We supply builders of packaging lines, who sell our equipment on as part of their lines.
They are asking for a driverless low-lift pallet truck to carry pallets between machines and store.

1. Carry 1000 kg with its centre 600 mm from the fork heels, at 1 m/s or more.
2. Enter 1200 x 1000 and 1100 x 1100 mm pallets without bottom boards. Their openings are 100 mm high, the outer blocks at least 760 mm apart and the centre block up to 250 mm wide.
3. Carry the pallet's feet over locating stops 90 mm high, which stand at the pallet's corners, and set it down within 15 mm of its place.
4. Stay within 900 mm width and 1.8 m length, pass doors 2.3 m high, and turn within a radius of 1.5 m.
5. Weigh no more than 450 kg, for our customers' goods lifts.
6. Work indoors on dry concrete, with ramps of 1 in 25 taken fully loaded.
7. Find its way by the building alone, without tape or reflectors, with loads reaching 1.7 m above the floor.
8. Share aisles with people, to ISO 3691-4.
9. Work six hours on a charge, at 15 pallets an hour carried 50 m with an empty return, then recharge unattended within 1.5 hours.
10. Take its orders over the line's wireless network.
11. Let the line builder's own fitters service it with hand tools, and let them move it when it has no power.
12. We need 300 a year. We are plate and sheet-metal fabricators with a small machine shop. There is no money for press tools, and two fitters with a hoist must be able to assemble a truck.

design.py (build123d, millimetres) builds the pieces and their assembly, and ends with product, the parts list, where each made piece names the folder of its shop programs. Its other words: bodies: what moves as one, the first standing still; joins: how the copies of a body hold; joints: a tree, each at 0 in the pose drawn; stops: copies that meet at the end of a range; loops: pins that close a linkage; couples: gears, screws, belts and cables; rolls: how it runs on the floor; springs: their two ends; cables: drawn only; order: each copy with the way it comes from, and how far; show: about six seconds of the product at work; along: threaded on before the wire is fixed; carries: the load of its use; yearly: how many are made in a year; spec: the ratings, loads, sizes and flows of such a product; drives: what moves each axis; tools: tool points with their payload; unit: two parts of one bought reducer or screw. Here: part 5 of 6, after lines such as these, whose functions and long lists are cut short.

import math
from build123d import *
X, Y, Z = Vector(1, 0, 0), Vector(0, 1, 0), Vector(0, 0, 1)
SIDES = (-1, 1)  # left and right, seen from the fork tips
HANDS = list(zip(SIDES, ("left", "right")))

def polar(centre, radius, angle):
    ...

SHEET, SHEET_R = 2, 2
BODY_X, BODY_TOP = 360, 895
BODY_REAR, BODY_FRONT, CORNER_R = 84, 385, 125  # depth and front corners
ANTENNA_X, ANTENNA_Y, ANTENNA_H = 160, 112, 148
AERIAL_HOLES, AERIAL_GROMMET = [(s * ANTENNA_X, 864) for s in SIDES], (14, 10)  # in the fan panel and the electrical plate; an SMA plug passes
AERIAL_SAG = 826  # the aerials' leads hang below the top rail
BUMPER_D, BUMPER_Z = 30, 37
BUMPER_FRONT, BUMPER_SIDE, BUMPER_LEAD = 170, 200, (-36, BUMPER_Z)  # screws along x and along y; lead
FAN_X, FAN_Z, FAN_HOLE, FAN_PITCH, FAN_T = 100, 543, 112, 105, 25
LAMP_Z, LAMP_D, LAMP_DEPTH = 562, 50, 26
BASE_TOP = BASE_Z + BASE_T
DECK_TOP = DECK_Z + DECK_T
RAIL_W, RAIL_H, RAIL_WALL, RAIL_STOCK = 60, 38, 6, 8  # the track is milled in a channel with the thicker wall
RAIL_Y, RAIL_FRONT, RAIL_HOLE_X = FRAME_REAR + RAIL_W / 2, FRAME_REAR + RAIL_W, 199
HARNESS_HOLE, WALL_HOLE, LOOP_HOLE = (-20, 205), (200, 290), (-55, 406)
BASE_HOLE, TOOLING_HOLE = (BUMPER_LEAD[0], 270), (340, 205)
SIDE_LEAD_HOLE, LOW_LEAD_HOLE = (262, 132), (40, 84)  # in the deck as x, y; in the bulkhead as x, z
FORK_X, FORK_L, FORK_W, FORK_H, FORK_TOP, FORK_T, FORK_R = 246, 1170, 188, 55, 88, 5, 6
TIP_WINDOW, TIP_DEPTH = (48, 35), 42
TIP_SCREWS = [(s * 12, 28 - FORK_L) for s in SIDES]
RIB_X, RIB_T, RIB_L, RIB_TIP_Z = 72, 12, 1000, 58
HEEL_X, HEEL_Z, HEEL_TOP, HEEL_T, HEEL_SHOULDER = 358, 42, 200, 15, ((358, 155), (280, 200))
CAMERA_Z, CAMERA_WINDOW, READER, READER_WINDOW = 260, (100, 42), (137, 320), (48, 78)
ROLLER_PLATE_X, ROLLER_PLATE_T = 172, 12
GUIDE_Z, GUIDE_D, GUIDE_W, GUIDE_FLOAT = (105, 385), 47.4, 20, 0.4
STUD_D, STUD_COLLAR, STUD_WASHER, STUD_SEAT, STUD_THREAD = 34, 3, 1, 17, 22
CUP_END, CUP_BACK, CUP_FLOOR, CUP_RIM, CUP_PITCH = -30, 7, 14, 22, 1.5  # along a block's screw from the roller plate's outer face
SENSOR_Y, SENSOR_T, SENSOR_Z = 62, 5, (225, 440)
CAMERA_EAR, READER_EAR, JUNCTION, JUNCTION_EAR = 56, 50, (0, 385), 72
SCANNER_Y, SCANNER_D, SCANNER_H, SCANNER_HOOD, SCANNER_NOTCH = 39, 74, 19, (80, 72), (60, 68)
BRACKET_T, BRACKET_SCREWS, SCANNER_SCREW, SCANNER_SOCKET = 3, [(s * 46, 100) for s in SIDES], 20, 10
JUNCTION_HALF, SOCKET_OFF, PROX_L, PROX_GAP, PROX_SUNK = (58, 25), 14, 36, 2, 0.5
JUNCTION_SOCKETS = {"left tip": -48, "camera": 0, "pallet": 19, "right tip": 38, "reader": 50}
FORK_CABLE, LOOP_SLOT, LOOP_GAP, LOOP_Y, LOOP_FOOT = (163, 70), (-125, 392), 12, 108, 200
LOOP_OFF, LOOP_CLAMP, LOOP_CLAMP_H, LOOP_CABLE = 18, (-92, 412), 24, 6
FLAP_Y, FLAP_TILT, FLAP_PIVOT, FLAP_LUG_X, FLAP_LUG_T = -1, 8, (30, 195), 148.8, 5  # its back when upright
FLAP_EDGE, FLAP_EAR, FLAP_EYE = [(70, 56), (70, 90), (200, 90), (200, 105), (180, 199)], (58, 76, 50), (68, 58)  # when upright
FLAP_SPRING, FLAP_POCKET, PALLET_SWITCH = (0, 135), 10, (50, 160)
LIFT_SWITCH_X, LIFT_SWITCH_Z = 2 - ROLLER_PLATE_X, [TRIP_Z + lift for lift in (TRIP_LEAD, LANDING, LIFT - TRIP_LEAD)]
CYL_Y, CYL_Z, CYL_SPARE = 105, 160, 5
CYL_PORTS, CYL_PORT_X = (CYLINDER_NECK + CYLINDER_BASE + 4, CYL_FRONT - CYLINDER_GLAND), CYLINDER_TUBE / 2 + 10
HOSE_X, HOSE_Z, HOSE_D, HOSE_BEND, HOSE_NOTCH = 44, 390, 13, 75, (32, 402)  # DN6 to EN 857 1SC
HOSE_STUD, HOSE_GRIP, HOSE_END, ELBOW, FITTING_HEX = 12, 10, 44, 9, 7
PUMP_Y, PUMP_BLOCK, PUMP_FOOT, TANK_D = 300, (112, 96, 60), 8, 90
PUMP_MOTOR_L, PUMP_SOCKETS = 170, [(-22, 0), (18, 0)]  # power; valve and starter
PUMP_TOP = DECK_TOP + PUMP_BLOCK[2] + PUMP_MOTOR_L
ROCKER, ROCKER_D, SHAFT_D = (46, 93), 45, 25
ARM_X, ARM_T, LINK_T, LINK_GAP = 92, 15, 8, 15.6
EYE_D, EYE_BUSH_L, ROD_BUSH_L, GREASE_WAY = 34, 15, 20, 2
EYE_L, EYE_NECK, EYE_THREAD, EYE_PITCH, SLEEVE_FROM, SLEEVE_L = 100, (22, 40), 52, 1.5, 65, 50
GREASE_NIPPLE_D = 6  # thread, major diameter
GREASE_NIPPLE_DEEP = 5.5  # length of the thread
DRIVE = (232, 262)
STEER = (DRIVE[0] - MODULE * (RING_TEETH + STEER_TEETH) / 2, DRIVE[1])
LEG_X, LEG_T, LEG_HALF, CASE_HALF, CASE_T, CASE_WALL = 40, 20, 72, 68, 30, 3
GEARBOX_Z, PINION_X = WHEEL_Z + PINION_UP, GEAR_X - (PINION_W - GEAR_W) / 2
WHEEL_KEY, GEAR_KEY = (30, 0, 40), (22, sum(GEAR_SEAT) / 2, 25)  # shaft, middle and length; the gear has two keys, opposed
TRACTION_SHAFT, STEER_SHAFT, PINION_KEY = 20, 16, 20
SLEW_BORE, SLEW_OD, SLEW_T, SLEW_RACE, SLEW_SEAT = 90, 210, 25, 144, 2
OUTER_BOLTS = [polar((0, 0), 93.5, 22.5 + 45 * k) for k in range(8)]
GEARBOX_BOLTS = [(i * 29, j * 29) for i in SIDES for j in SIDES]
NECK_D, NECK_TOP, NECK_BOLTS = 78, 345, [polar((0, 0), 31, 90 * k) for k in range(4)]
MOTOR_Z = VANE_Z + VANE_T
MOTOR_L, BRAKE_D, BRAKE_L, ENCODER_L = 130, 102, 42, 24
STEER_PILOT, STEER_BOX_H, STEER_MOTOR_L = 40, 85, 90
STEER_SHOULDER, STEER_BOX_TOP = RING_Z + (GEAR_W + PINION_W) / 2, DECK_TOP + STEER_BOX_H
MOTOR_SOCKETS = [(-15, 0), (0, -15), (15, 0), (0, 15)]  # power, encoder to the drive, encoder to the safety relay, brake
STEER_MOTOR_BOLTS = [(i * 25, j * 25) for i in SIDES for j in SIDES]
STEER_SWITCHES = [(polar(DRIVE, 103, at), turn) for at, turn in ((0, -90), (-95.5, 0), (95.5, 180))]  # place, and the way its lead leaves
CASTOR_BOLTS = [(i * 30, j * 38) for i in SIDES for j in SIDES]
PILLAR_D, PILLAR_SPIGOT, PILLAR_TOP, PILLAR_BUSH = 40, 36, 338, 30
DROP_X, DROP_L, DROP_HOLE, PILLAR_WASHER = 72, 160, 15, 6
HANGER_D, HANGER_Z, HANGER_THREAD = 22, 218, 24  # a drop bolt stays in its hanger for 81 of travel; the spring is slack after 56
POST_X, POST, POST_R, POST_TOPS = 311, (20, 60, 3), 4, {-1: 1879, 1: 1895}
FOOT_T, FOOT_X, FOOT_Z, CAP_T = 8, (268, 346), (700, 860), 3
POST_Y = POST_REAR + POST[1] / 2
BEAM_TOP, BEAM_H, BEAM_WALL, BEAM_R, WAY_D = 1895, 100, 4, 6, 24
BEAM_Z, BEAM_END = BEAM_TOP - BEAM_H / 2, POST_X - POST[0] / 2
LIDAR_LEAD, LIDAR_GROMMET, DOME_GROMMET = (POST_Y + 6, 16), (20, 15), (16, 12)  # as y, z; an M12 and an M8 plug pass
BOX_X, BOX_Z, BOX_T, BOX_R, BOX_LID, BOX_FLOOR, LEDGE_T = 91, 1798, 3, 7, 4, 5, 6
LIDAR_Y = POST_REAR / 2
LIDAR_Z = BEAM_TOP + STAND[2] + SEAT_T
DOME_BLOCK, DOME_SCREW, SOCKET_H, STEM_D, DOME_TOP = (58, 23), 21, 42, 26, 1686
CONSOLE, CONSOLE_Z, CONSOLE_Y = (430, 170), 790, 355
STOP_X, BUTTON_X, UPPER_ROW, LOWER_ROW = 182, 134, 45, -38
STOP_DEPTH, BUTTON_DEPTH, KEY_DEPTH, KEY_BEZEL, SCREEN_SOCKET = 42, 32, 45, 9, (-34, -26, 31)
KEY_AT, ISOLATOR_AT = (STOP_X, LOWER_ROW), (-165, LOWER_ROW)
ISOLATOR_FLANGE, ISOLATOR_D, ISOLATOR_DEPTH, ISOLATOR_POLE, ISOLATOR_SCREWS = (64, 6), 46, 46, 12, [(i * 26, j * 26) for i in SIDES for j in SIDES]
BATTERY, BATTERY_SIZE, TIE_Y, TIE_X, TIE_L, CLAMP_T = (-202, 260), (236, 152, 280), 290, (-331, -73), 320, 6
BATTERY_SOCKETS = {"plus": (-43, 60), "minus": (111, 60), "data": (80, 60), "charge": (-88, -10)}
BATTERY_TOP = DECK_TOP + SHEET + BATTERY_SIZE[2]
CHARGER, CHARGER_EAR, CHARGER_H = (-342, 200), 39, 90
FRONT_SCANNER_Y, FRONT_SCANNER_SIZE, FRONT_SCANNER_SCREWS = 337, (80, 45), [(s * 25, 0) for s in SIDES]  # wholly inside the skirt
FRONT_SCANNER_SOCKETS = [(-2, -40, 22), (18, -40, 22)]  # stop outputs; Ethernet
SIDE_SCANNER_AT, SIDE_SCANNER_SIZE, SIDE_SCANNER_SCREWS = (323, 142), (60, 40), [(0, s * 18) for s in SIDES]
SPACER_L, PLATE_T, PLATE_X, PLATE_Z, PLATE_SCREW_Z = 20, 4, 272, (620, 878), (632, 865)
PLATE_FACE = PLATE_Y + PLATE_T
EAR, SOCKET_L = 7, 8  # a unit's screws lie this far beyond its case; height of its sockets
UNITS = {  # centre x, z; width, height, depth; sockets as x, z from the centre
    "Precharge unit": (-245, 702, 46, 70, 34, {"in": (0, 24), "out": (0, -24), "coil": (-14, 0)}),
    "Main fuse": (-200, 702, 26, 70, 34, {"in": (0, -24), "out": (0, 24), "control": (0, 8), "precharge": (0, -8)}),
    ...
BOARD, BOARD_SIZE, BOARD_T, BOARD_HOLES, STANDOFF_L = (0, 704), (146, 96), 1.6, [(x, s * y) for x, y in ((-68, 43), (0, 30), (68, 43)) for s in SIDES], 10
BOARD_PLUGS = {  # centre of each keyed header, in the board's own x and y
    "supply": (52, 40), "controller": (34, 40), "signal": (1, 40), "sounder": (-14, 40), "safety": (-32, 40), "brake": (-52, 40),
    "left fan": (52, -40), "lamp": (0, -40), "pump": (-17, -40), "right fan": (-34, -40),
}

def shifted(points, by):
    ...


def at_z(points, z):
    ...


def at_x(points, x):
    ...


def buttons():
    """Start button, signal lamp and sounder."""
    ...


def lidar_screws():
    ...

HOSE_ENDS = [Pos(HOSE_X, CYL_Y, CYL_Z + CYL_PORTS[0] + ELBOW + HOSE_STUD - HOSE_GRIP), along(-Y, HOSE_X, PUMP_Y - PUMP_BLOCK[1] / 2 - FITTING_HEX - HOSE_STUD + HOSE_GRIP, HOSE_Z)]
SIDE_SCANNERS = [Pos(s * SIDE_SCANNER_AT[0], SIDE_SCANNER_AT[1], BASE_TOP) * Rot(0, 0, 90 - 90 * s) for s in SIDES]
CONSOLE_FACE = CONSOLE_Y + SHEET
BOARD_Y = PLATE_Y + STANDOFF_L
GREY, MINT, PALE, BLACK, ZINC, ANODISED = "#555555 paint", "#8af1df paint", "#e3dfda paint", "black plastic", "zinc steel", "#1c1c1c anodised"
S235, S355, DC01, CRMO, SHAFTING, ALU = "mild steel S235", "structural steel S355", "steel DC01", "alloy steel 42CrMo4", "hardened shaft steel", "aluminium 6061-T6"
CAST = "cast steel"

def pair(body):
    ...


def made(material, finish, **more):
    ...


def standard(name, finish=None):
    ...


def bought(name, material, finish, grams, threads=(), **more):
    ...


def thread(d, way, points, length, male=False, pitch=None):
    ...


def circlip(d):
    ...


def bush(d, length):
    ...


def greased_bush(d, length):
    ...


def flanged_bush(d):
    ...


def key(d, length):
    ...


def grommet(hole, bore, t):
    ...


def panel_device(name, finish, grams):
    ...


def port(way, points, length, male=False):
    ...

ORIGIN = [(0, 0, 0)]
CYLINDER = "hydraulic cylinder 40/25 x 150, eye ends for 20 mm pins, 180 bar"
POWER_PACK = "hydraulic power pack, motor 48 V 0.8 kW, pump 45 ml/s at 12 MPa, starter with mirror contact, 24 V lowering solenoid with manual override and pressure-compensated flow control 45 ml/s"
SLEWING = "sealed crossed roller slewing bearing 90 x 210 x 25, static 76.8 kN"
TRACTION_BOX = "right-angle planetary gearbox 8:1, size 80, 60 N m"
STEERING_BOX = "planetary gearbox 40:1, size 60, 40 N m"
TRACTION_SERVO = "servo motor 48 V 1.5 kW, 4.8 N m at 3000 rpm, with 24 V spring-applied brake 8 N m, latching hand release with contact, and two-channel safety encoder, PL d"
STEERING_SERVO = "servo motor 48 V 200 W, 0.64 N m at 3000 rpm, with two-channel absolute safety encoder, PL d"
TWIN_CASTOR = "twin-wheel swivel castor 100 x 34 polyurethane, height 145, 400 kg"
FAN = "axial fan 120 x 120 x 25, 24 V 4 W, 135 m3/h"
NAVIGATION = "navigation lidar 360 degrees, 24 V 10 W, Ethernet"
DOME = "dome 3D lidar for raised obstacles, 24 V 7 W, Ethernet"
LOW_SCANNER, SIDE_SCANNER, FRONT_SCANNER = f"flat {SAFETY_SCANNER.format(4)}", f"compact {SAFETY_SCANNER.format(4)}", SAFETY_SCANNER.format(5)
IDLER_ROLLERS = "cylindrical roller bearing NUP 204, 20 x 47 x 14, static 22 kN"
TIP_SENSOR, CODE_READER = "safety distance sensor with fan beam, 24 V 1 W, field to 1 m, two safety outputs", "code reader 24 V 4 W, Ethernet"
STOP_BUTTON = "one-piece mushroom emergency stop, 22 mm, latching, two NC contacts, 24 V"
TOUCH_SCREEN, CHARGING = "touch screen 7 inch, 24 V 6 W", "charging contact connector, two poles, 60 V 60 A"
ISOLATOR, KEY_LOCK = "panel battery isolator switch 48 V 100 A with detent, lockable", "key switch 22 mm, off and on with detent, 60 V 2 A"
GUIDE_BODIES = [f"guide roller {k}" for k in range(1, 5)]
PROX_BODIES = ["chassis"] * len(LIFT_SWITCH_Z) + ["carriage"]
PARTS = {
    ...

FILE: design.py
    "Sensor plate": (1, "carriage", made(S235, GREY)), "Rocker guard": (4, "carriage", made(S235, GREY)), "Cable strip": (2, "carriage", made(S235, GREY)),
    "Guide stud": (4, "carriage", made(CRMO, "blackened steel", threads=thread(16, Z, [(0, 0, -ROLLER_PLATE_T - STUD_THREAD)], STUD_THREAD - 3, True))),
    "Guide washer": (4, "carriage", bought("shim ring 20 x 28 x 1, steel, DIN 988", "steel", "steel", 2.4)), "Guide clip": (4, "carriage", circlip(20)), "Guide nut": (4, "carriage", standard("ISO7040 M16")),
    "Guide roller": (4, GUIDE_BODIES, made(CRMO, "blackened steel")), "Guide bush": (4, GUIDE_BODIES, bush(20, GUIDE_W)),
    "Side block": (4, "carriage", made("acetal (POM)", BLACK)), "Block nut": (4, "carriage", standard("ISO4035 M20x1.5")),
    "Block screw": (4, "carriage", made(S355, "blackened steel", threads=thread(20, Z, [(0, 0, CUP_END)], CUP_BACK - 3 - CUP_END, True, CUP_PITCH))),
    "Carriage cover": (1, "carriage", made(DC01, GREY)),
    "Cover screw": (2, "carriage", standard("ISO7380 M5x12", "blackened steel")), "Head screw": (2, "carriage", standard("ISO7380 M5x10", "blackened steel")),
    "Pallet flap": (1, "flap", made(DC01, PALE)), "Flap lug": (2, "flap", made(S235, PALE)),
    "Flap screw": (2, "carriage", bought("shoulder screw 8 x 20, M6, ISO 7379, 12.9", "alloy steel 12.9", "blackened steel", 15, thread(6, -Z, ORIGIN, 11, True))),
    "Flap spring": (1, "carriage", made("spring steel", ZINC)),
    "Tip sensor": (2, "carriage", bought(TIP_SENSOR, "aluminium", "aluminium", 90, thread(4, -Z, at_z(TIP_SCREWS, 0), 10))),
    "Tip lens": (2, "carriage", bought(TIP_SENSOR, "PC", BLACK, 2)), "Tip screw": (4, "carriage", standard("ISO10642 M4x12", "blackened steel")),
    "Depth camera": (1, "carriage", bought("stereo depth camera 24 V 3 W, Ethernet", "aluminium", "#484848 paint", 190)),
    "Code reader": (1, "carriage", bought(CODE_READER, "aluminium", "aluminium", 130)), "Reader base": (1, "carriage", bought(CODE_READER, "aluminium", "#333333 paint", 40)),
    "Junction box": (1, "carriage", bought("sensor hub 24 V 2 W with Ethernet", "PBT-GF30", BLACK, 220)), "Sensor screw": (6, "carriage", standard("ISO7380 M4x8")),
    "Loop clamp": (1, "carriage", bought("two-way cable clamp for 6 mm", "PA6", BLACK, 11)), "Clamp screw": (1, "carriage", standard("ISO4762 M4x30")),
    "Proximity switch": (4, PROX_BODIES, bought("inductive safety proximity switch M12 x 1, flush, range 4 mm, 24 V, two safety outputs", "brass", "nickel", 22, thread(12, Z, ORIGIN, PROX_L - 5, True, 1))),
    "Switch nut": (4, PROX_BODIES, standard("ISO4035 M12x1")),

    "Cylinder barrel": (1, "cylinder", bought(CYLINDER, "steel", "black paint", 2309, port(-Z, [(x, 0, CYL_PORT_X) for x in CYL_PORTS], 12))),
    "Cylinder rod": (1, "piston", bought(CYLINDER, "steel, hard chromed", "chrome", 1469)),
    "Oil elbow": (1, "cylinder", bought("adjustable hydraulic elbow G1/4 with hose-burst valve, 250 bar", "steel", ZINC, 70, port(-X, ORIGIN, 10, True) + port(Z, [(HOSE_X - CYL_PORT_X, 0, ELBOW)], HOSE_STUD, True))),
    "Breather": (1, "cylinder", bought("sintered breather G1/4", "brass", "brass", 22, port(-Z, ORIGIN, 10, True))),
    "Cylinder pin": (2, ["chassis", "carriage"], made(SHAFTING, "ground steel")), "Cylinder clip": (4, ["chassis", "carriage"], circlip(20)),
    "Pump manifold": (1, "chassis", bought(POWER_PACK, "aluminium", "aluminium", 2900, port(Y, [(HOSE_X, -PUMP_BLOCK[1] / 2, HOSE_Z - DECK_TOP)], 12))),
    "Pump motor": (1, "chassis", bought(POWER_PACK, "steel", "black paint", 5200)), "Oil tank": (1, "chassis", bought(POWER_PACK, "HDPE", "white plastic", 850)),
    "Pump screw": (4, "chassis", standard("ISO4762 M8x25")),
    "Oil fitting": (1, "chassis", bought("straight hydraulic fitting G1/4, 250 bar", "steel", ZINC, 40, port(-Z, ORIGIN, 10, True) + port(Z, [(0, 0, FITTING_HEX)], HOSE_STUD, True))),
    "Hose end": (2, ["cylinder", "chassis"], bought("crimped hose end DN6 with G1/4 swivel nut, 225 bar", "steel", ZINC, 65, port(Z, ORIGIN, HOSE_GRIP))),

    "Rocker shaft": (1, "carriage", made(SHAFTING, "ground steel")), "Shaft clip": (2, "carriage", circlip(SHAFT_D)),
    "Shaft cap": (1, "carriage", bought("push-in cap for an 8 mm hole, head 18", "TPE", "#2b2f86 plastic", 2)),
    "Rocker tube": (1, "rocker", made(S355, GREY)), "Rocker bush": (2, "rocker", flanged_bush(SHAFT_D)),
    "Rocker arm": (2, "rocker", made(S355, GREY)), "Crank": (4, "rocker", made(S355, GREY)), "Arm bush": (2, "rocker", bush(20, ARM_T)),
    "Link": (4, pair("link"), made(S355, ZINC)), "Link pin": (4, pair("link"), made(SHAFTING, "ground steel")), "Link clip": (8, pair("link"), circlip(20)),
    "Lug bush": (2, "chassis", bush(20, ARM_T)),
    "Crank pin": (2, "rocker", made(CRMO, "ground steel")), "Crank clip": (4, "rocker", circlip(20)),
    "Eye bolt": (2, pair("rod"), made(CAST, ZINC, threads=thread(20, Z, [(0, 0, -EYE_L)], EYE_THREAD, True, EYE_PITCH))),
    "Eye bush": (4, pair("rod"), greased_bush(20, EYE_BUSH_L)), "Jam nut": (2, pair("rod"), standard("ISO4035 M20x1.5")),
    "Rod sleeve": (2, pair("rod"), made(S355, GREY, threads=thread(20, Z, ORIGIN, SLEEVE_L, pitch=EYE_PITCH))), "Push rod": (2, pair("rod"), made(S355, GREY)),
    "Rod head": (2, pair("rod"), made(CAST, GREY)), "Rod bush": (4, pair("rod"), greased_bush(20, ROD_BUSH_L)),
    "Grease nipple": (4, ["rocker", "left rod", "rocker", "right rod"], bought("grease nipple M6, DIN 71412 A, straight", ZINC, ZINC, 3.1, thread(GREASE_NIPPLE_D, Z, [(0, 0, -GREASE_NIPPLE_DEEP)], GREASE_NIPPLE_DEEP, True))),
    "Ear pin": (2, pair("lever"), made(CRMO, "ground steel")), "Ear clip": (4, pair("lever"), circlip(20)),
    "Roller lever": (2, pair("lever"), made(CAST, GREY)),
    "Lever bush": (4, pair("lever"), flanged_bush(20)),
    "Pivot pin": (2, "carriage", made(SHAFTING, "ground steel")), "Pivot clip": (4, "carriage", circlip(20)),
    "Roller axle": (2, pair("lever"), made(SHAFTING, "ground steel")), "Axle clip": (4, pair("lever"), circlip(20)),
    "Roller hub": (2, pair("roller"), made(S355, "steel")), "Roller tread": (2, pair("roller"), made("TPU", "#493226 rubber")),
    "Roller spacer": (2, pair("lever"), made(S235, "steel")),
    "Roller inner ring": (4, pair("lever"), standard("BEARING 6204")), "Roller outer ring": (4, pair("roller"), standard("BEARING 6204")),
    "Roller shim": (4, pair("lever"), bought("shim ring 20 x 28 x 2, steel, DIN 988", "steel", "steel", 4.7)),

    "Slewing outer ring": (1, "chassis", bought(SLEWING, "bearing steel", "ground steel", 3100, thread(8, Z, at_z(OUTER_BOLTS, 0), SLEW_T))),
    "Slewing inner ring": (1, "steered fork", bought(SLEWING, "bearing steel", "ground steel", 1800)),
    "Outer ring screw": (8, "chassis", standard("ISO4762 M8x35")), "Inner ring screw": (8, "steered fork", standard("ISO4762 M8x35")),
    "Ring gear": (1, "steered fork", made(CRMO, "blackened steel")), "Gear leg": (1, "steered fork", made(S355, "blackened steel")), "Plain leg": (1, "steered fork", made(S355, "blackened steel")),
    "Gear leg screw": (2, "steered fork", standard("ISO4762 M10x25")), "Leg dowel": (2, "steered fork", standard("ISO2338 8x20")),
    "Leg brace": (2, "steered fork", made(S355, "blackened steel")), "Brace dowel": (4, "steered fork", standard("ISO2338 8x20")),
    "Brace screw": (8, "steered fork", standard("ISO4762 M10x30")), "Brace top screw": (2, "steered fork", standard("ISO4762 M10x30")),
    "Wheel axle": (1, "drive wheel", made(CRMO, "steel")), "Wheel hub": (1, "drive wheel", made(S355, "steel")), "Wheel tyre": (1, "drive wheel", made("TPU", "#33261f rubber")),
    "Wheel key": (1, "drive wheel", key(*WHEEL_KEY[::2])), "Axle spacer": (1, "drive wheel", made(S235, ZINC)),
    "Wheel inner ring": (2, "drive wheel", standard("BEARING 6205")), "Wheel outer ring": (2, "steered fork", standard("BEARING 6205")),
    "Wheel gear": (1, "drive wheel", made("case-hardening steel 16MnCr5", "steel")), "Gear key": (2, "drive wheel", key(*GEAR_KEY[::2])), "Gear clip": (1, "drive wheel", circlip(22)),
    "Idler pin": (1, "steered fork", made(CRMO, "steel")), "Idler pin clip": (1, "steered fork", circlip(16)), "Idler gear": (1, "idler", made("case-hardening steel 16MnCr5", "steel")),
    "Idler inner ring": (1, "steered fork", bought(IDLER_ROLLERS, "bearing steel", "ground steel", 35)), "Idler outer ring": (1, "idler", bought(IDLER_ROLLERS, "bearing steel", "ground steel", 85)),
    "Idler clip": (1, "steered fork", circlip(20)), "Idler ring clip": (1, "idler", bought("bore circlip DIN 472 47 x 1.75, groove 49.5 x 1.85", "spring steel", "blackened spring steel", 7, flexible=True)),
    "Traction pinion": (1, "traction pinion", made("case-hardening steel 16MnCr5", "steel")), "Steering pinion": (1, "steering pinion", made("case-hardening steel 16MnCr5", "steel")),
    "Traction key": (1, "traction pinion", key(TRACTION_SHAFT, PINION_KEY)), "Traction clip": (1, "traction pinion", circlip(TRACTION_SHAFT)),
    "Steering key": (1, "steering pinion", key(STEER_SHAFT, PINION_KEY)), "Steering clip": (1, "steering pinion", circlip(STEER_SHAFT)),
    "Gear case": (1, "steered fork", made(ALU, ANODISED)), "Case screw": (5, "steered fork", standard("ISO4762 M5x35")),
    "Traction gearbox": (1, "steered fork", bought(TRACTION_BOX, "aluminium", "aluminium", 3600, thread(6, -X, at_x(GEARBOX_BOLTS, LEG_X), 15) + thread(6, -Z, at_z(NECK_BOLTS, NECK_TOP - GEARBOX_Z), 15))),
    "Traction output": (1, "traction pinion", bought(TRACTION_BOX, "steel", "ground steel", 240)), "Traction input": (1, "traction rotor", bought(TRACTION_BOX, "steel", "ground steel", 350)),
    "Gearbox screw": (4, "steered fork", standard("ISO4762 M6x25")),
    "Motor adapter": (1, "steered fork", made(ALU, "aluminium")), "Adapter screw": (4, "steered fork", standard("ISO4762 M6x25")), "Steering vane": (1, "steered fork", made(S235, ZINC)),
    "Traction stator": (1, "steered fork", bought(TRACTION_SERVO, "aluminium", "black paint", 4900)), "Traction rotor": (1, "traction rotor", bought(TRACTION_SERVO, "steel", "ground steel", 2300)),
    "Traction brake": (1, "steered fork", bought(TRACTION_SERVO, "steel", ZINC, 1500)), "Traction encoder": (1, "steered fork", bought(TRACTION_SERVO, "aluminium", "red paint", 160)),
    "Brake lever": (1, "brake lever", bought(TRACTION_SERVO, "steel", "red paint", 110)), "Motor screw": (4, "steered fork", standard("ISO4762 M8x35")),
    "Steering gearbox": (1, "chassis", bought(STEERING_BOX, "aluminium", "aluminium", 1200, thread(5, -Z, at_z(STEER_MOTOR_BOLTS, STEER_BOX_H), 15))),
    "Steering output": (1, "steering pinion", bought(STEERING_BOX, "steel", "ground steel", 300)), "Steering input": (1, "steering rotor", bought(STEERING_BOX, "steel", "ground steel", 90)),
    "Steering gearbox screw": (4, "chassis", standard("ISO4762 M6x25")),
    "Steering stator": (1, "chassis", bought(STEERING_SERVO, "aluminium", "black paint", 750)), "Steering rotor": (1, "steering rotor", bought(STEERING_SERVO, "steel", "ground steel", 330)),
    "Steering encoder": (1, "chassis", bought(STEERING_SERVO, "aluminium", "red paint", 110)), "Steering motor screw": (4, "chassis", standard("ISO4762 M5x20")),
    "Steering stop": (2, "chassis", standard("ISO2338 12x40")),
    "Steering switch": (3, "chassis", bought("flat inductive safety switch, range 4 mm, 24 V, two safety outputs", "PBT-GF30", "yellow plastic", 15)), "Steering switch screw": (3, "chassis", standard("ISO4762 M4x12")),

    "Castor carrier": (1, "castor carrier", made(S235, GREY)), "Castor sleeve": (1, "chassis", made(S355, GREY)), "Castor bush": (2, "chassis", bush(PILLAR_D, PILLAR_BUSH)),
    "Castor pillar": (1, "castor carrier", made(S355, "ground steel")), "Castor spring": (1, "chassis", made("spring steel", "blue paint")),
    "Castor flange": (1, "chassis", made(S235, GREY)), "Flange screw": (4, "chassis", standard("ISO4762 M10x30")),
    "Bolt hanger": (2, "chassis", made(S355, GREY, threads=thread(12, Z, ORIGIN, HANGER_THREAD))),
    "Drop bolt": (2, "chassis", standard(f"ISO4017 M12x{DROP_L}")), "Rod nut": (2, "chassis", standard("ISO4032 M12")),
    "Pillar washer": (2, "chassis", bought("thick washer 13 x 30 x 6, DIN 7349", "steel", ZINC, 27)),
    "Castor plate": (1, "castor carrier", bought(TWIN_CASTOR, "steel", ZINC, 850, thread(8, -Z, at_z(CASTOR_BOLTS, 0), 10))),
    "Castor fork": (1, "castor fork", bought(TWIN_CASTOR, "steel", ZINC, 850)), "Castor wheels": (1, "castor wheels", bought(TWIN_CASTOR, "polyurethane on cast iron", "#493226 rubber", 2200)),
    "Castor screw": (4, "castor carrier", standard("ISO4762 M8x20")),

    "Left cover": (1, "chassis", made(DC01, MINT)), "Right cover": (1, "chassis", made(DC01, MINT)),
    "Cover stud": (12, "chassis", bought("weld stud M5 x 30, ISO 13918 PT, steel 4.8, copper plated", S235, "copper plated steel", 4.2, thread(5, Z, [(0, 0, 2)], 28, True))),
    "Cover nut": (12, "chassis", bought("serrated flange nut M5, DIN 6923", "steel", ZINC, 1.8, thread(5, Z, ORIGIN, 5))),
    "Side cover screw": (2, "chassis", standard("ISO7380 M4x10", MINT)),
    "Rating plate": (1, "chassis", made("aluminium 5052-H32", "anodised aluminium")), "Plate rivet": (4, "chassis", standard("RIVET 3x3")),
    "Hood": (1, "chassis", made(DC01, MINT)), "Hood screw": (6, "chassis", standard("ISO7380 M5x12")), "Hood side screw": (2, "chassis", standard("ISO7380 M5x10", MINT)),
    "Bumper": (1, "chassis", bought("safety edge 30 mm on a bent aluminium carrier, 24 V, two channels", "rubber EPDM on aluminium", "#4a4a4a rubber", 1100,
                                    [t for s in SIDES for t in thread(5, s * X, [(s * BODY_X, BUMPER_SIDE, 0)], 12) + thread(5, Y, [(s * BUMPER_FRONT, BODY_FRONT, 0)], 12)])),
    "Bumper screw": (4, "chassis", standard("ISO7380 M5x16")), "Skirt": (1, "chassis", made(S235, MINT)), "Skirt screw": (8, "chassis", standard("ISO10642 M6x16")),
    "Lid": (1, "chassis", made(DC01, MINT)), "Top rail": (1, "chassis", made(DC01, GREY)), "Lid screw": (6, "chassis", standard("ISO7380 M5x10")),
    "Lifting plug": (2, "chassis", standard("ISO4026 M12x12")),
    "Antenna": (2, "chassis", bought("Wi-Fi whip antenna 148 mm on an SMA bulkhead socket", "TPE", "#333333 plastic", 22, thread(6.35, -Z, ORIGIN, 12, True, 0.706))),
    "Antenna nut": (2, "chassis", bought("SMA bulkhead nut 1/4-36", "brass", "brass", 1, thread(6.35, Z, ORIGIN, 2.5, pitch=0.706))),
    "Fan panel": (1, "chassis", made(DC01, GREY)), "Panel screw": (4, "chassis", standard("ISO7380 M5x8")),
    "Aerial grommet": (2, "chassis", grommet(*AERIAL_GROMMET, SHEET)), "Plate grommet": (2, "chassis", grommet(*AERIAL_GROMMET, PLATE_T)),
    "Loop gland": (1, "chassis", bought("cable gland M25 x 1.5, nylon, with two-hole insert for 6 mm", "PA6", BLACK, 22, thread(25, -Y, ORIGIN, 9, True, 1.5))),
    "Gland nut": (1, "chassis", bought("gland locknut M25 x 1.5, nylon", "PA6", BLACK, 3, thread(25, Z, ORIGIN, 6, pitch=1.5))),
    "Fan frame": (2, "chassis", bought(FAN, "PBT-GF30", "#2a2a2a plastic", 102)), "Fan rotor": (2, pair("fan"), bought(FAN, "PBT-GF30", "light grey plastic", 70)),
    "Fan screw": (8, "chassis", standard("ISO7380 M4x35", GREY)), "Fan nut": (8, "chassis", standard("ISO10511 M4")),
    "Reversing lamp": (1, "chassis", panel_device("LED reversing lamp 24 V 2 W, chrome bezel 50, M22", "chrome", 90)),
    "Console": (1, "chassis", made(DC01, GREY)), "Console screw": (4, "chassis", standard("ISO7380 M5x10")),
    "Touch screen": (1, "chassis", bought(TOUCH_SCREEN, "ABS", BLACK, 520)), "Screen glass": (1, "chassis", bought(TOUCH_SCREEN, "glass", "#16283c plastic", 35)),
    "Screen screw": (4, "chassis", standard("ISO7380 M4x10")), "Screen nut": (4, "chassis", standard("CLINCH M4")),
    "Start button": (1, "chassis", panel_device("start and reset button 22 mm, 24 V", "green anodised aluminium", 30)),
    "Signal lamp": (1, "chassis", panel_device("LED signal lamp 22 mm, 24 V 1 W", "orange plastic", 25)),
    "Voice sounder": (1, "chassis", panel_device("voice sounder 22 mm, 24 V 3 W", BLACK, 35)),
    "Stop button": (2, "chassis", bought(STOP_BUTTON, "PA6", "yellow plastic", 42, thread(22, -Z, ORIGIN, 16, True, 1.5))), "Stop head": (2, pair("stop head"), bought(STOP_BUTTON, "PA6", "red plastic", 14)),
    "Key switch": (1, "chassis", bought(KEY_LOCK, "brass", "nickel", 60, thread(22, -Z, ORIGIN, 16, True, 1.5))), "Switch key": (1, "switch key", bought(KEY_LOCK, "brass", "nickel", 25)),
    "Panel nut": (7, "chassis", bought("panel nut M22 x 1.5", "brass", "nickel", 12, thread(22, Z, ORIGIN, 6, pitch=1.5))),
    "Isolator": (1, "chassis", bought(ISOLATOR, "PA6-GF30 V0", BLACK, 220)), "Isolator knob": (1, "isolator knob", bought(ISOLATOR, "PA6", "red plastic", 18)),
    "Isolator screw": (4, "chassis", standard("ISO7380 M4x12")), "Isolator nut": (4, "chassis", standard("CLINCH M4")),

    "Battery tray": (1, "chassis", made("galvanised steel DX51D", ZINC)), "Battery clamp": (1, "chassis", made(S235, ZINC)),
    "Battery": (1, "chassis", bought("lithium iron phosphate battery 48 V 40 Ah with protection board (BMS), thermistors and CAN", "steel", "#2d4f8f paint", 25000)),
    "Tie rod": (2, "chassis", standard("ROD M8x320")), "Tray nut": (2, "chassis", standard("ISO4032 M8")), "Tie nut": (2, "chassis", standard("ISO7040 M8")),
    "Charging block": (1, "chassis", bought(CHARGING, "PA6-GF30 V0", BLACK, 210)),
    "Plus pad": (1, "chassis", bought(CHARGING, "copper", "copper", 20)), "Minus pad": (1, "chassis", bought(CHARGING, "copper", "copper", 20)),
    "Charging block screw": (2, "chassis", standard("ISO4762 M6x20")),
    "Front scanner": (1, "chassis", bought(FRONT_SCANNER, "aluminium", "yellow paint", 560, thread(6, Z, at_z(FRONT_SCANNER_SCREWS, 0), 15))),
    "Front scanner hood": (1, "chassis", bought(FRONT_SCANNER, "PC", BLACK, 110)), "Front scanner screw": (2, "chassis", standard("ISO4762 M6x30")),
    "Side scanner": (2, "chassis", bought(SIDE_SCANNER, "aluminium", "yellow paint", 240, thread(5, Z, at_z(SIDE_SCANNER_SCREWS, 0), 14))),
    "Side scanner hood": (2, "chassis", bought(SIDE_SCANNER, "PC", BLACK, 70)), "Side scanner screw": (4, "chassis", standard("ISO4762 M5x30")),
    "Scanner bracket": (1, "chassis", made(S235, ZINC)), "Bracket screw": (2, "chassis", standard("ISO4762 M5x12", ZINC)),
    "Low scanner": (1, "chassis", bought(LOW_SCANNER, "aluminium", "#2161a7 paint", 170, thread(4, -Z, [(s * SCANNER_SCREW, 0, 0) for s in SIDES], 10))),
    "Low scanner hood": (1, "chassis", bought(LOW_SCANNER, "PC", "#4a4a4a plastic", 110)), "Low scanner screw": (2, "chassis", standard("ISO10642 M4x12")),
    "Electrical plate": (1, "chassis", made("galvanised steel DX51D", ZINC)), "Plate screw": (4, "chassis", standard("ISO4762 M6x12")),
    "Plate standoff": (4, "chassis", bought("steel spacer bolt M6, 20 long, male and female, 10 across flats", "steel", ZINC, 12, thread(6, -Z, ORIGIN, 8, True) + thread(6, -Z, [(0, 0, SPACER_L)], 12))),
    "Precharge unit": (1, "chassis", bought("precharge relay with 22 ohm 50 W resistor, 48 V, coil 24 V 1 W", "aluminium", ANODISED, 180)),
    "Main fuse": (1, "chassis", bought("fuse holder with 100 A main, 10 A control and 5 A precharge fuses, 80 V", "PA6-GF30 V0", "dark grey plastic", 110)),
    "Contactor": (1, "chassis", bought("DC contactor 48 V 100 A with mirror contact, coil 24 V 4 W", "PA6-GF30 V0", BLACK, 380)),
    "Bus block": (1, "chassis", bought("two-pole distribution block 125 A with branch fuses of 80, 30 and 15 A", "PA6-GF30 V0", "light grey plastic", 210)),
    "Steering drive": (1, "chassis", bought("servo drive 48 V 10 A, 25 A peak, 24 V logic, CAN, safe torque off", "aluminium", ANODISED, 380)),
    "Traction drive": (1, "chassis", bought("servo drive 48 V 40 A, 100 A peak, 24 V logic, CAN, safe torque off", "aluminium", ANODISED, 900)),
    "Converter": (1, "chassis", bought("DC converter 48 V to 24 V, 10 A, with on/off input", "aluminium", "aluminium", 420)),
    "Controller": (1, "chassis", bought("navigation controller 24 V 20 W, CAN and Ethernet", "aluminium", "#3a4a5e paint", 1100)),
    "Ethernet switch": (1, "chassis", bought("Ethernet switch 24 V 4 W with powered ports", "steel", "#2161a7 paint", 350)),
    "Radio": (1, "chassis", bought("Wi-Fi client and pendant receiver 24 V 4 W", "aluminium", "white paint", 220)),
    "Safety relay": (1, "chassis", bought("configurable safety relay 24 V 8 W: twenty two-channel inputs, two safety encoder inputs, six safety outputs, monitored reset, Ethernet", "PA6 V0", "yellow plastic", 620)),
    "Unit screw": (2 * len(UNITS), "chassis", standard("ISO7380 M4x8")),
    "IO board": (1, "chassis", made("FR4", "green")), "Board standoff": (6, "chassis", standard("STANDOFF M3x10")), "Board screw": (6, "chassis", standard("ISO7380 M3x6")),

    "Left post": (1, "chassis", made(S235, GREY)), "Right post": (1, "chassis", made(S235, GREY)), "Post cap": (2, "chassis", made(S235, GREY)),
    "Post foot": (2, "chassis", made(S235, GREY)), "Foot screw": (8, "chassis", standard("ISO4762 M8x20")),
    "Beam": (1, "chassis", made(S235, GREY)), "Beam cap": (1, "chassis", made(S235, GREY)),
    "Beam cover": (1, "chassis", made(S235, GREY)), "Beam screw": (4, "chassis", standard("ISO10642 M4x10", "blackened steel")),
    "Box wall": (1, "chassis", made(S235, GREY)), "Box floor": (1, "chassis", made(S235, GREY)), "Box ledge": (2, "chassis", made(S235, GREY)),
    "Box lid": (1, "chassis", made(S235, GREY)), "Box screw": (4, "chassis", standard("ISO10642 M4x10", "blackened steel")),
    "Box grommet": (1, "chassis", grommet(*DOME_GROMMET, BOX_FLOOR)), "Beam grommet": (1, "chassis", grommet(*LIDAR_GROMMET, BEAM_WALL)),
    "Lidar guard": (1, "chassis", made(S235, GREY)), "Lidar stand": (1, "chassis", made(ALU, GREY)), "Lidar seat": (1, "chassis", made(ALU, ANODISED)),
    "Stand screw": (2, "chassis", standard("ISO4762 M5x25")), "Lidar screw": (4, "chassis", standard("ISO10642 M5x16")),
    "Lidar body": (1, "chassis", bought(NAVIGATION, "ABS", "#00a878 plastic", 420, thread(5, Z, at_z(lidar_screws(), 0), 12))),
    "Lidar collar": (1, "chassis", bought(NAVIGATION, "ABS", "#3c3c3c plastic", 200)), "Lidar window": (1, "chassis", bought(NAVIGATION, "acrylic", "#5a1c1c plastic", 140)),
    "Lidar cap": (1, "chassis", bought(NAVIGATION, "ABS", "#555555 plastic", 40)),
    "Dome block": (1, "chassis", made(ALU, GREY)), "Dome socket": (1, "chassis", made(ALU, ANODISED)), "Dome screw": (4, "chassis", standard("ISO7380 M5x35", "blackened steel")),
    "Dome stem": (1, "chassis", made(ALU, ANODISED)), "Stem screw": (1, "chassis", standard("ISO4026 M6x12")),
    "Dome sensor": (1, "chassis", bought(DOME, "aluminium", ANODISED, 220, thread(16, Z, ORIGIN, 12, True))), "Dome": (1, "chassis", bought(DOME, "PC", "#6a6a6a plastic", 160)),
    "Pendant holder": (1, "chassis", made("PA12", "#e26c2d plastic")), "Holder screw": (2, "chassis", standard("ISO10642 M3x8")),
    "Pendant": (1, "chassis", bought("radio control pendant with its own cells", "ABS", "white plastic", 240)),
}


def each(*names):
    return [f"{name}-{k}" for name in names for k in range(1, PARTS[name][0] + 1)]


def share(name, k, of=2):
    """The k-th share, from 1, of a piece's copies: its left or right half, as a rule."""
    n = PARTS[name][0] // of
    return each(name)[(k - 1) * n:k * n]


PIECES, BODIES = {}, {}
for name, (count, carriers, entry) in PARTS.items():
    PIECES[name] = entry if "bought" in entry else {"folder": name.lower().replace(" ", "_"), **entry}
    carriers = [carriers] if isinstance(carriers, str) else carriers
    for k, body in enumerate(carriers, 1):
        BODIES.setdefault(body, []).extend(share(name, k, len(carriers)))


# ---------------------------------------------------------------- cables and hose


def cable(d, *corners, colour="black", body="chassis", onto=None, bend=None):
    """A cable along these corners, rounded to bend, four diameters or what the straights allow. onto: another body, and the corner from which it carries the cable."""
    spots = [Vector(*p) for p in corners]
    ways = [(b - a).normalized() for a, b in zip(spots, spots[1:])]
    slants = [0, *(math.tan(math.radians(a.get_angle(b)) / 2) for a, b in zip(ways, ways[1:])), 0]
    fits = [(b - a).length / max(slants[k] + slants[k + 1], 1e-6) for k, (a, b) in enumerate(zip(spots, spots[1:]))]
    marks = [(0, spots[0], ways[0])]
    for k in range(1, len(ways)):
        r, before, after = min(bend or 4 * d, fits[k - 1], fits[k]), ways[k - 1], ways[k]
        crest = spots[k] + (after - before).normalized() * r * (math.hypot(1, slants[k]) - 1)
        marks += [(k, spots[k] - before * r * slants[k], before), (k, crest, (before + after).normalized()), (k, spots[k] + after * r * slants[k], after)]
    marks.append((len(ways), spots[-1], ways[-1]))
    kept = [mark for mark, after in zip(marks, marks[1:]) if (after[1] - mark[1]).length > 0.5] + marks[-1:]
    return {"d": d, "finish": f"{colour} rubber", "through": [[onto[0] if onto and k >= onto[1] else body, [round(v, 2) for v in p], [round(v, 4) for v in way]] for k, p, way in kept]}


def socket(name, which):
    x, z, _, _, depth, sockets = UNITS[name]
    return (x + sockets[which][0], PLATE_FACE + depth + SOCKET_L, z + sockets[which][1])


def plug(which):
    return (BOARD[0] - BOARD_PLUGS[which][0], BOARD_Y + BOARD_T, BOARD[1] + BOARD_PLUGS[which][1])


def out(point, lane):
    """From a socket along y to the lane that the cable runs in."""
    return [point, (point[0], lane, point[2])]


def into(point, lane):
    return out(point, lane)[::-1]


def patch(d, a, b, lane, colour="black"):
    return cable(d, *out(a, lane), *into(b, lane), colour=colour)


def dropped(d, a, b, colour="black"):
    """From a socket on the plate to one that looks up, lower down."""
    return cable(d, *out(a, b[1]), (b[0], b[1], a[2]), b, colour=colour) if abs(a[0] - b[0]) > 8 * d else cable(d, *out(a, b[1]), (b[0], b[1], b[2] + 10), b, colour=colour)


def battery(which):
    return (*shifted([BATTERY_SOCKETS[which]], BATTERY)[0], BATTERY_TOP + SOCKET_L)


def riser(k, to, lane, foot=190):
    """Up through the k-th place round the harness hole, or its middle, forward over the pump and into a socket."""
    x, y = HARNESS_HOLE if k is None else polar(HARNESS_HOLE, 12, 60 * k)
    return [(x, y, foot), (x, y, 580), (x, lane, 635), *into(to, lane)]


def steered_lead(d, a, k, reach, level, colour):
    """A service loop round the top of the traction motor; it winds and unwinds with the steering."""
    x, y, z = *shifted(MOTOR_SOCKETS, DRIVE)[k], MOTOR_Z + MOTOR_L + BRAKE_L + ENCODER_L + SOCKET_L
    right, rear = DRIVE[0] + 60, DRIVE[1] - 80
    return cable(d, *out(a, reach), (right, reach, level), (right, rear, level), (x, rear, level), (x, y, level), (x, y, z), colour=colour, onto=("steered fork", 6))


def steering_lead(d, a, k, lane, colour):
    x, y, z = *shifted(MOTOR_SOCKETS, STEER)[k], STEER_BOX_TOP + STEER_MOTOR_L + ENCODER_L + SOCKET_L
    return cable(d, *out(a, lane), (x, y, z + 30), (x, y, z), colour=colour)


def switch_lead(k, which, rise, lane):
    """Along the drive plate, up clear of the motor's loops and across to the safety relay."""
    at, turn = STEER_SWITCHES[k]
    start, foot = polar(at, 10, turn), polar(at, 85, turn)
    return cable(4, (*start, DECK_TOP + 6), (*foot, DECK_TOP + 6), (*foot, 590), (rise, lane, 680), (rise, lane, 750), *into(socket("Safety relay", which), lane), colour="yellow")


def lift_switch_lead(k, which, lane):
    """Through the left wall and up the harness hole."""
    start, place = (LIFT_SWITCH_X, RAIL_FRONT - RAIL_WALL + PROX_GAP + PROX_L, LIFT_SWITCH_Z[k]), (3, 2, None)[k]
    y, z = WALL_HOLE[0] + 6 - 6 * k, WALL_HOLE[1] - 10 + 10 * k
    return cable(4, *out(start, y), (start[0] + 12 - 6 * k, y, z), *riser(place, socket("Safety relay", which), lane, z), colour="yellow")


def gantry_lead(side, start, to, lane):
    """From the sensor into the beam, along it and down inside a post."""
    x, z = side * POST_X, FOOT_Z[0] - 34
    return cable(5, *start, (x, POST_Y, start[-1][2]), (x, POST_Y, z), (x, lane, z), *into(to, lane), colour="green")

def side_scanner_lead(k, hand, lane):
    """Up through the deck, and round the edge of the electrical plate."""
    s, (x, y), start = SIDES[k], SIDE_LEAD_HOLE, (SIDE_SCANNERS[k] * Pos(-SIDE_SCANNER_SIZE[0] / 2 - SOCKET_L, 0, SIDE_SCANNER_SIZE[1] / 2)).position
    edge = s * (PLATE_X + 14)
    return cable(5, tuple(start), (s * x, start.Y, start.Z), (s * x, y, 150), (s * x, y, 600), (edge, 140, 660), (edge, 140, 745), (edge, lane, 745), *into(socket("Safety relay", f"{hand} scanner"), lane), colour="yellow")


def low_scanner_lead():
    """Beside its bracket, over the base plate and through the bulkhead."""
    low, (x, z) = BASE_TOP - SCANNER_SOCKET, LOW_LEAD_HOLE
    return cable(5, (SCANNER_D / 2 + SOCKET_L, SCANNER_Y, low), (68, SCANNER_Y, low), (68, 66, low), (68, 84, 76), (68, 108, 78), (x, 132, z), (x, 190, z), *riser(5, socket("Safety relay", "low scanner"), 272), colour="yellow")


def aerial_lead(x, z, hand):
    back = ANTENNA_Y + 20
    return cable(3, (x, ANTENNA_Y, BODY_TOP - 12), (x, ANTENNA_Y, AERIAL_SAG), (x, back, AERIAL_SAG), (x, back, z), (x, 250, z), *into(socket("Radio", hand), 250), colour="#a8874a")


def carriage_loop(s, to, lane, colour):
    """Hangs in a U from the clamp on the sensor plate to the gland in the fan panel, deep enough for the whole lift."""
    y, z, up = SENSOR_Y - LOOP_OFF, LOOP_SLOT[1] + s * LOOP_GAP / 2, LOOP_HOLE[1] - s * LOOP_GAP / 2
    plane, climb = LOOP_Y + s * LOOP_GAP / 2, 205 + s * LOOP_GAP / 2
    return cable(LOOP_CABLE, (-JUNCTION_HALF[0] - SOCKET_L, y, z), (LOOP_SLOT[0], y, z), (LOOP_SLOT[0], plane, z), (LOOP_SLOT[0], plane, LOOP_FOOT), (LOOP_HOLE[0], plane, LOOP_FOOT),
                 (LOOP_HOLE[0], plane, up), (LOOP_HOLE[0], climb + 20, up), (LOOP_HOLE[0], climb + 20, 590), (LOOP_HOLE[0], lane, 635), *into(to, lane), colour=colour, body="carriage", onto=("chassis", 5))


def carriage_lead(which, level, *rest):
    x, y = JUNCTION_SOCKETS[which], SENSOR_Y - SOCKET_OFF
    return cable(4, (x, y, JUNCTION[1] - JUNCTION_HALF[1] - SOCKET_L), *([(x, y, level)] if level else []), *rest, colour="grey", body="carriage")


def tip_lead(s, which):
    """Down behind the heel plate, then along the fork between its rib and its inner wall."""
    (x, z), y, behind = FORK_CABLE, SENSOR_Y - SOCKET_OFF, HEEL_T + 4
    return carriage_lead(which, 305, (s * 105, y, 305), (s * 105, y, 240), (s * 120, behind, 170), (s * x, behind, 125), (s * x, behind, z),
                         (s * x, -RIB_L - 22, z), (s * FORK_X, -RIB_L - 75, z), (s * FORK_X, 7 + TIP_DEPTH - FORK_L, z))


def console(x, z, depth):
    return (x, CONSOLE_FACE - depth, CONSOLE_Z + z)


def isolator_pole(s):
    return console(ISOLATOR_AT[0] + s * ISOLATOR_POLE, ISOLATOR_AT[1], ISOLATOR_DEPTH + SOCKET_L)


def front_scanner(k):
    x, y, z = FRONT_SCANNER_SOCKETS[k]
    return out((x, FRONT_SCANNER_Y + y - SOCKET_L, BASE_TOP + z), 250)


HOSE = [(end * Pos(0, 0, HOSE_END)).position for end in HOSE_ENDS]

# Supply rails
#   48 V, 100 A fuse: battery (40 Ah) - isolator on the console - main fuse - contactor - bus block, in 16 mm2; the side contacts charge it at 40 A, dead until its BMS sees the charger.
#     Bus block to traction drive (80 A fuse; 35 A, 63 A peak, 2 x 10 mm2), pump (30 A fuse; 22 A, 2 x 6 mm2) and steering drive (15 A fuse; 6 A, 2 x 1.5 mm2).
#   48 V, 5 A fuse: the precharge unit bridges the contactor with 22 ohm (2.2 A) for a second before it closes.
#   48 V, 10 A fuse, ahead of the contactor: to the converter, which the key switch turns on and off.
#   24 V, 10 A: converter to controller, Ethernet switch, IO board, safety relay and the logic of both drives, whose encoders stay live through a stop.
#     The switch's ports feed radio, lidars, front scanner and the carriage hub; the relay feeds the other scanners, the tip sensors and all switches; the controller feeds the screen.
# Drivers and inputs
#   Traction motor and encoder: traction drive. Steering motor and encoder: steering drive. Drives, battery and IO board are on the controller's CAN.
#   IO board outputs: traction brake (24 V clamp, so that it closes at once), pump starter and lowering valve (0.6 A each), both fans, reversing lamp, signal lamp, sounder.
#   IO board inputs: the safety relay's state, and a read-back of the brake's, starter's and valve's transistors. It passes the starter's mirror contact and the brake lever's contact on to the relay.
#   Safety relay inputs, sixteen of twenty: two stop buttons, bumper, four scanners, two tip sensors, pallet switch, three lift switches, steering home and both limits; and both encoders.
#   The controller reads them all from the relay over Ethernet.
#   Carriage hub: depth camera and code reader. The safety outputs of both tip sensors and the pallet switch are wired straight through it, into the yellow loop to the relay.
# Stop circuit, two channels; each device has a lead, or cores in the yellow loop, of its own to the safety relay
#   Emergency stop: both stop buttons and the bumper. The relay drops the contactor, takes the torque off both drives, and cuts the IO board's RELEASE and LIFT feeds
#   to brake, pump starter and lowering valve: the brake closes and the load stays up. It latches until the start button, wired to its reset input, is pressed
#   and let go, and resets only while the contactor's mirror contact, in the coil's lead, shows it open and the brake lever is down.
#   Protective stop: any scanner or tip sensor. LIFT drops at once, so pump and valve stop and the load stays where it is; if the starter's mirror contact does not follow,
#   the contactor drops too. The drives brake under control, then lose their torque, and RELEASE drops. The truck goes on by itself 2 s after the field is clear.
#   Speed and angle: each motor's two-channel safety encoder has a lead of its own to the relay, which stops the truck if the channels differ or a wire breaks,
#   and checks the steering angle whenever the vane passes the home or a limit switch.
#   Fields: the relay picks them by speed, direction, steering angle and fork height. Forks first, each tip sensor watches its fork's lane and the low scanner the lane between them.
#   Forks, rollers and load hide the rest, so the relay holds all forks-first travel to 0.3 m/s (ISO 3691-4), with lamp and sounder on; so too tight turns, and travel with the forks part raised.
#   Lifting and lowering: above the landing switch the low scanner's field covers the floor under and beside the load; below it, only the lane between the forks.
#   The controller's request to enter a pallet shortens the low scanner's and the tip sensors' fields only below 0.3 m/s, until the pallet switch trips.
#   The controller picks up only at places marked at set-up, where fixed stops hold the pallet or a fence keeps people from behind it.
# A dead truck: with the hood off, the lowering valve's knob sets the load down, the brake's lever frees the wheel, and an M12 eye in the deck's front edge tows it.
#   Empty, it is lifted by two M12 eyes in the crown, or jacked at the skids.
# The leads are tied into looms along the plate, the walls and the deck; the ties are left undrawn
CABLES = [
    cable(HOSE_D, tuple(HOSE[0]), (HOSE_X, CYL_Y, HOSE_Z), tuple(HOSE[1]), bend=HOSE_BEND),

    cable(8, *out(isolator_pole(-1), 274), (battery("plus")[0], 274, isolator_pole(-1)[2]), (*battery("plus")[:2], 700), battery("plus"), colour="red"),
    patch(8, isolator_pole(1), socket("Main fuse", "in"), 256, "red"),
    patch(8, socket("Main fuse", "out"), socket("Contactor", "in"), 270, "red"),
    patch(8, socket("Contactor", "out"), socket("Bus block", "plus"), 270, "red"),
    cable(8, *out(socket("Bus block", "minus"), battery("minus")[1]), battery("minus")),
    cable(10, (*CHARGER, DECK_TOP + CHARGER_H + SOCKET_L), (*CHARGER, 700), (*battery("charge")[:2], 700), battery("charge"), colour="orange"),
    patch(12, socket("Bus block", "traction"), socket("Traction drive", "supply"), 322, "orange"),
    patch(6, socket("Bus block", "steering"), socket("Steering drive", "supply"), 262, "orange"),
    dropped(8, socket("Bus block", "pump"), (PUMP_SOCKETS[0][0], PUMP_Y, PUMP_TOP + SOCKET_L), "orange"),
    patch(4, socket("Main fuse", "control"), socket("Converter", "plus"), 280, "red"),
    patch(4, socket("Bus block", "return"), socket("Converter", "minus"), 252),
    patch(4, socket("Main fuse", "precharge"), socket("Precharge unit", "in"), 236, "red"),
    patch(4, socket("Precharge unit", "out"), socket("Contactor", "precharge"), 284, "red"),
    patch(4, socket("Converter", "key"), console(*KEY_AT, KEY_DEPTH), 290, "grey"),
    *(patch(4, socket("Converter", name), socket(f"{name.title()} drive", "logic"), lane, "blue") for name, lane in (("steering", 262), ("traction", 284))),
    patch(4, socket("Converter", "safety"), socket("Safety relay", "supply"), 272, "blue"),
    patch(5, socket("Converter", "controller"), socket("Controller", "supply"), 256, "blue"),
    patch(5, socket("Converter", "switch"), socket("Ethernet switch", "supply"), 266, "blue"),
    patch(5, socket("Converter", "board"), plug("supply"), 276, "blue"),

    steered_lead(10, socket("Traction drive", "motor"), 0, 345, 614, "orange"),
    steered_lead(6, socket("Traction drive", "encoder"), 1, 330, 626, "green"),
    steered_lead(5, socket("Safety relay", "traction encoder"), 2, 304, 644, "yellow"),
    steered_lead(5, plug("brake"), 3, 316, 634, "black"),
    steering_lead(6, socket("Steering drive", "motor"), 0, 275, "orange"),
    steering_lead(5, socket("Steering drive", "encoder"), 1, 268, "green"),
    steering_lead(5, socket("Safety relay", "steering encoder"), 2, 302, "yellow"),

    cable(4, *out(socket("Controller", "battery"), battery("data")[1]), battery("data"), colour="purple"),
    patch(4, socket("Controller", "board"), plug("controller"), 254, "purple"),
    patch(4, socket("Controller", "steering"), socket("Steering drive", "bus"), 272, "purple"),
    patch(4, socket("Controller", "traction"), socket("Traction drive", "bus"), 278, "purple"),
    patch(5, socket("Controller", "network"), socket("Ethernet switch", "controller"), 256, "green"),
    patch(5, socket("Controller", "screen"), console(SCREEN_SOCKET[0], SCREEN_SOCKET[2], SOCKET_L - SCREEN_SOCKET[1]), 290),
    patch(5, socket("Ethernet switch", "radio"), socket("Radio", "network"), 244, "green"),
    *(aerial_lead(x, z, hand) for (x, z), (_, hand) in zip(AERIAL_HOLES, HANDS)),
    gantry_lead(1, [*out((0, LIDAR_Y + 50 + SOCKET_L, LIDAR_Z + LIDAR_LEAD[1]), LIDAR_LEAD[0]), (0, LIDAR_LEAD[0], BEAM_Z + 4)], socket("Ethernet switch", "lidar"), 296),
    gantry_lead(-1, [(0, LIDAR_Y, DOME_TOP + 12 + SOCKET_L), *out((0, LIDAR_Y, BEAM_Z - 4), POST_Y)], socket("Ethernet switch", "dome"), 296),
    cable(5, *front_scanner(1), *riser(0, socket("Ethernet switch", "scanner"), 284), colour="green"),

    *(patch(4, socket("Safety relay", hand), console(s * STOP_X, UPPER_ROW, STOP_DEPTH), 294, "yellow") for s, hand in HANDS),
    patch(4, socket("Safety relay", "reset"), console(*buttons()[0], BUTTON_DEPTH), 306, "yellow"),
    side_scanner_lead(0, "left", 260), side_scanner_lead(1, "right", 266), low_scanner_lead(),
    cable(5, *front_scanner(0), *riser(4, socket("Safety relay", "front scanner"), 300), colour="yellow"),
    cable(5, (BUMPER_LEAD[0], BODY_FRONT, BUMPER_Z), (*BASE_HOLE, BUMPER_Z), (*BASE_HOLE, 125), *riser(1, socket("Safety relay", "bumper"), 290), colour="yellow"),
    patch(4, socket("Safety relay", "coil"), socket("Contactor", "coil"), 296, "yellow"),
    patch(4, socket("Safety relay", "precharge"), socket("Precharge unit", "coil"), 288, "yellow"),
    patch(5, socket("Safety relay", "network"), socket("Ethernet switch", "safety"), 264, "green"),
    patch(4, socket("Safety relay", "traction"), socket("Traction drive", "stop"), 260, "yellow"),
    patch(4, socket("Safety relay", "steering"), socket("Steering drive", "stop"), 262, "yellow"),
    patch(6, socket("Safety relay", "board"), plug("safety"), 268, "yellow"),
    lift_switch_lead(0, "lowered", 256), lift_switch_lead(1, "landing", 310), lift_switch_lead(2, "raised", 274),
    switch_lead(0, "home", 330, 258), switch_lead(1, "left limit", 322, 276), switch_lead(2, "right limit", 150, 302),

    *(patch(4, plug(which), console(x, z, BUTTON_DEPTH), lane, "grey") for which, (x, z), lane in zip(("signal", "sounder"), buttons()[1:], (300, 306))),
    *(patch(3, plug(f"{hand} fan"), (s * (FAN_X - 56), RAIL_FRONT + SHEET + FAN_T, FAN_Z + 35), 204) for s, hand in HANDS),
    patch(3, plug("lamp"), (0, RAIL_FRONT + LAMP_DEPTH, LAMP_Z), 204),
    dropped(5, plug("pump"), (PUMP_SOCKETS[1][0], PUMP_Y, PUMP_TOP + SOCKET_L)),

    carriage_loop(1, socket("Ethernet switch", "carriage"), 280, "green"),
    carriage_loop(-1, socket("Safety relay", "carriage"), 290, "yellow"),
    carriage_lead("camera", None, (0, SENSOR_Y - SOCKET_OFF, CAMERA_Z + 14 + SOCKET_L)),
    carriage_lead("reader", READER[1], (READER[0] - 16 - SOCKET_L, SENSOR_Y - SOCKET_OFF, READER[1])),
    carriage_lead("pallet", 289, (72, SENSOR_Y - SOCKET_OFF, 289), (72, SENSOR_Y - SOCKET_OFF, 230), (PALLET_SWITCH[0], 54, 195), *into((PALLET_SWITCH[0], PROX_SUNK + PROX_L, PALLET_SWITCH[1]), 54)),
    *(tip_lead(s, f"{hand} tip") for s, hand in HANDS),
]


# ---------------------------------------------------------------- joins


def joined(kind, a, *others):
    """Each copy of a with its share of each of the other pieces."""
    pairs = []
    for b in others:
        few, many = sorted((a, b), key=lambda name: PARTS[name][0])
        pairs += [[one, other, kind] for k, one in enumerate(each(few), 1) for other in share(many, k, PARTS[few][0])]
    return pairs


def by_side(kind, left, right, *others):
    return [[f"{own}-1", other, kind] for k, own in ((1, left), (2, right)) for b in others for other in (share(b, k) or each(b))]


JOINS = [
    # MIG fillet welds; TIG on the flap; stud welds on the side covers. Weld chamfers (rail to wing, the drive lugs' tops, the push rods' and nose straps' ends) are filled, dressed flush and left undrawn
    *joined("weld", "Base plate", "Skid", "Skirt lug", "Wing", "Bulkhead", "Wall", "Cylinder foot", "Link lug"),
    *by_side("weld", "Left rail", "Right rail", "Base plate", "Wing", "Bulkhead"), *joined("weld", "Deck", "Left rail", "Wall", "Bulkhead"), ["Deck-1", "Wing-1", "weld"],
    *joined("weld", "Wall", "Bulkhead"), *([lug, root, "weld"] for lug, root in zip(each("Drive lug"), ("Wall-2", "Bulkhead-1", "Wing-2"))), *joined("weld", "Crown", "Wing", "Console hanger"),
    *joined("weld", "Fork", "Fork rib", "Nose top"), *joined("weld", "Nose strap", "Fork", "Nose top", "Nose skid"), ["Fork rib-2", "Cable strip-1", "weld"], ["Fork rib-3", "Cable strip-2", "weld"],
    *joined("weld", "Torque tube", "Heel plate", "Roller plate", "Shaft lug", "Cheek"),
    *joined("weld", "Heel plate", "Fork", "Fork rib", "Roller plate", "Cheek", "Shaft lug", "End plate"), *joined("weld", "Rocker guard", "Heel plate", "Shaft lug", "End plate"),
    *([plate, yoke, "weld"] for plate in each("Roller plate") for yoke in each("Yoke")),
    *joined("weld", "Roller plate", "Sensor plate", "Head plate", "Stop lug"), *joined("weld", "Head plate", "Cheek"), *joined("weld", "Pallet flap", "Flap lug"),
    *joined("weld", "Rocker tube", "Rocker arm", "Crank"), *joined("weld", "Push rod", "Rod sleeve", "Rod head"),
    *joined("weld", "Castor carrier", "Castor pillar"), *joined("weld", "Castor flange", "Castor sleeve", "Bolt hanger"), *by_side("weld", "Left cover", "Right cover", "Cover stud"),
    *by_side("weld", "Left post", "Right post", "Post cap", "Post foot"), *joined("weld", "Beam", "Right post", "Beam cap", "Box wall", "Lidar guard"), *joined("weld", "Beam cap", "Left post"),
    *joined("weld", "Box wall", "Box floor", "Box ledge"),
    # Bushes, clinch fasteners and the dowels of legs, braces and drive lugs are oversize as sold, and drawn at their nominal sizes
    *joined("press", "Link lug", "Lug bush"), *joined("press", "Rocker arm", "Arm bush"), *joined("press", "Rocker tube", "Rocker bush"), *joined("press", "Guide roller", "Guide bush"),
    *joined("press", "Eye bolt", "Eye bush"), *joined("press", "Rod head", "Rod bush"), *joined("press", "Roller lever", "Lever bush"), *joined("press", "Castor sleeve", "Castor bush"),
    *joined("press", "Roller hub", "Roller outer ring"), *joined("press", "Wheel axle", "Wheel inner ring"), *joined("press", "Idler gear", "Idler outer ring"),
    *joined("press", "Idler pin", "Gear leg", "Idler inner ring"), *joined("press", "Gear leg", "Leg dowel"), *joined("press", "Lift stop", "Stop dowel"), *joined("press", "Console", "Screen nut", "Isolator nut"),
    *joined("press", "Leg brace", "Brace dowel"), *([lug, dowel, "press"] for lug, dowel in zip(each("Drive lug")[::2], each("Drive plate dowel"))),
    *joined("press", "Drive plate", "Steering stop"), *joined("press", "Rocker shaft", "Shaft cap"), *joined("press", "Electrical plate", "Board standoff"), *joined("press", "Block screw", "Side block"),
    *(join for pin in ("Cylinder", "Link", "Crank", "Ear", "Pivot") for join in joined("snap", f"{pin} pin", f"{pin} clip")),
    *joined("snap", "Rocker shaft", "Shaft clip"), *joined("snap", "Roller axle", "Axle clip"), *joined("snap", "Wheel axle", "Gear clip"), *joined("snap", "Idler pin", "Idler clip", "Idler pin clip"),
    *joined("snap", "Traction output", "Traction clip"), *joined("snap", "Steering output", "Steering clip"), *joined("snap", "Guide stud", "Guide clip"), *joined("snap", "Idler gear", "Idler ring clip"),
    *joined("snap", "Fan panel", "Aerial grommet"), *joined("snap", "Electrical plate", "Plate grommet"), *joined("snap", "Box floor", "Box grommet"), *joined("snap", "Beam", "Beam grommet"),
    *joined("overmould", "Roller tread", "Roller hub"), *joined("overmould", "Wheel tyre", "Wheel hub"), *joined("rests", "Pendant", "Pendant holder"),
]


# ---------------------------------------------------------------- joints


def hinge(name, on, moves, at, axis, span=None, **more):
    return {"name": name, "type": "hinge", "on": on, "moves": moves, "at": list(at), "axis": list(axis), **({"range": span} if span else {}), **more}


def slide(name, on, moves, at, axis, span, **more):
    return {**hinge(name, on, moves, at, axis, span, **more), "type": "slide"}


FLAP_OUT, FLAP_DOWN = FLAP_PIVOT[0] - FLAP_Y, FLAP_PIVOT[1] - FLAP_EAR[2]
FLAP_SWING = round(FLAP_TILT + math.degrees(math.atan2(FLAP_OUT, FLAP_DOWN) - math.asin(FLAP_PIVOT[0] / math.hypot(FLAP_OUT, FLAP_DOWN))), 2)
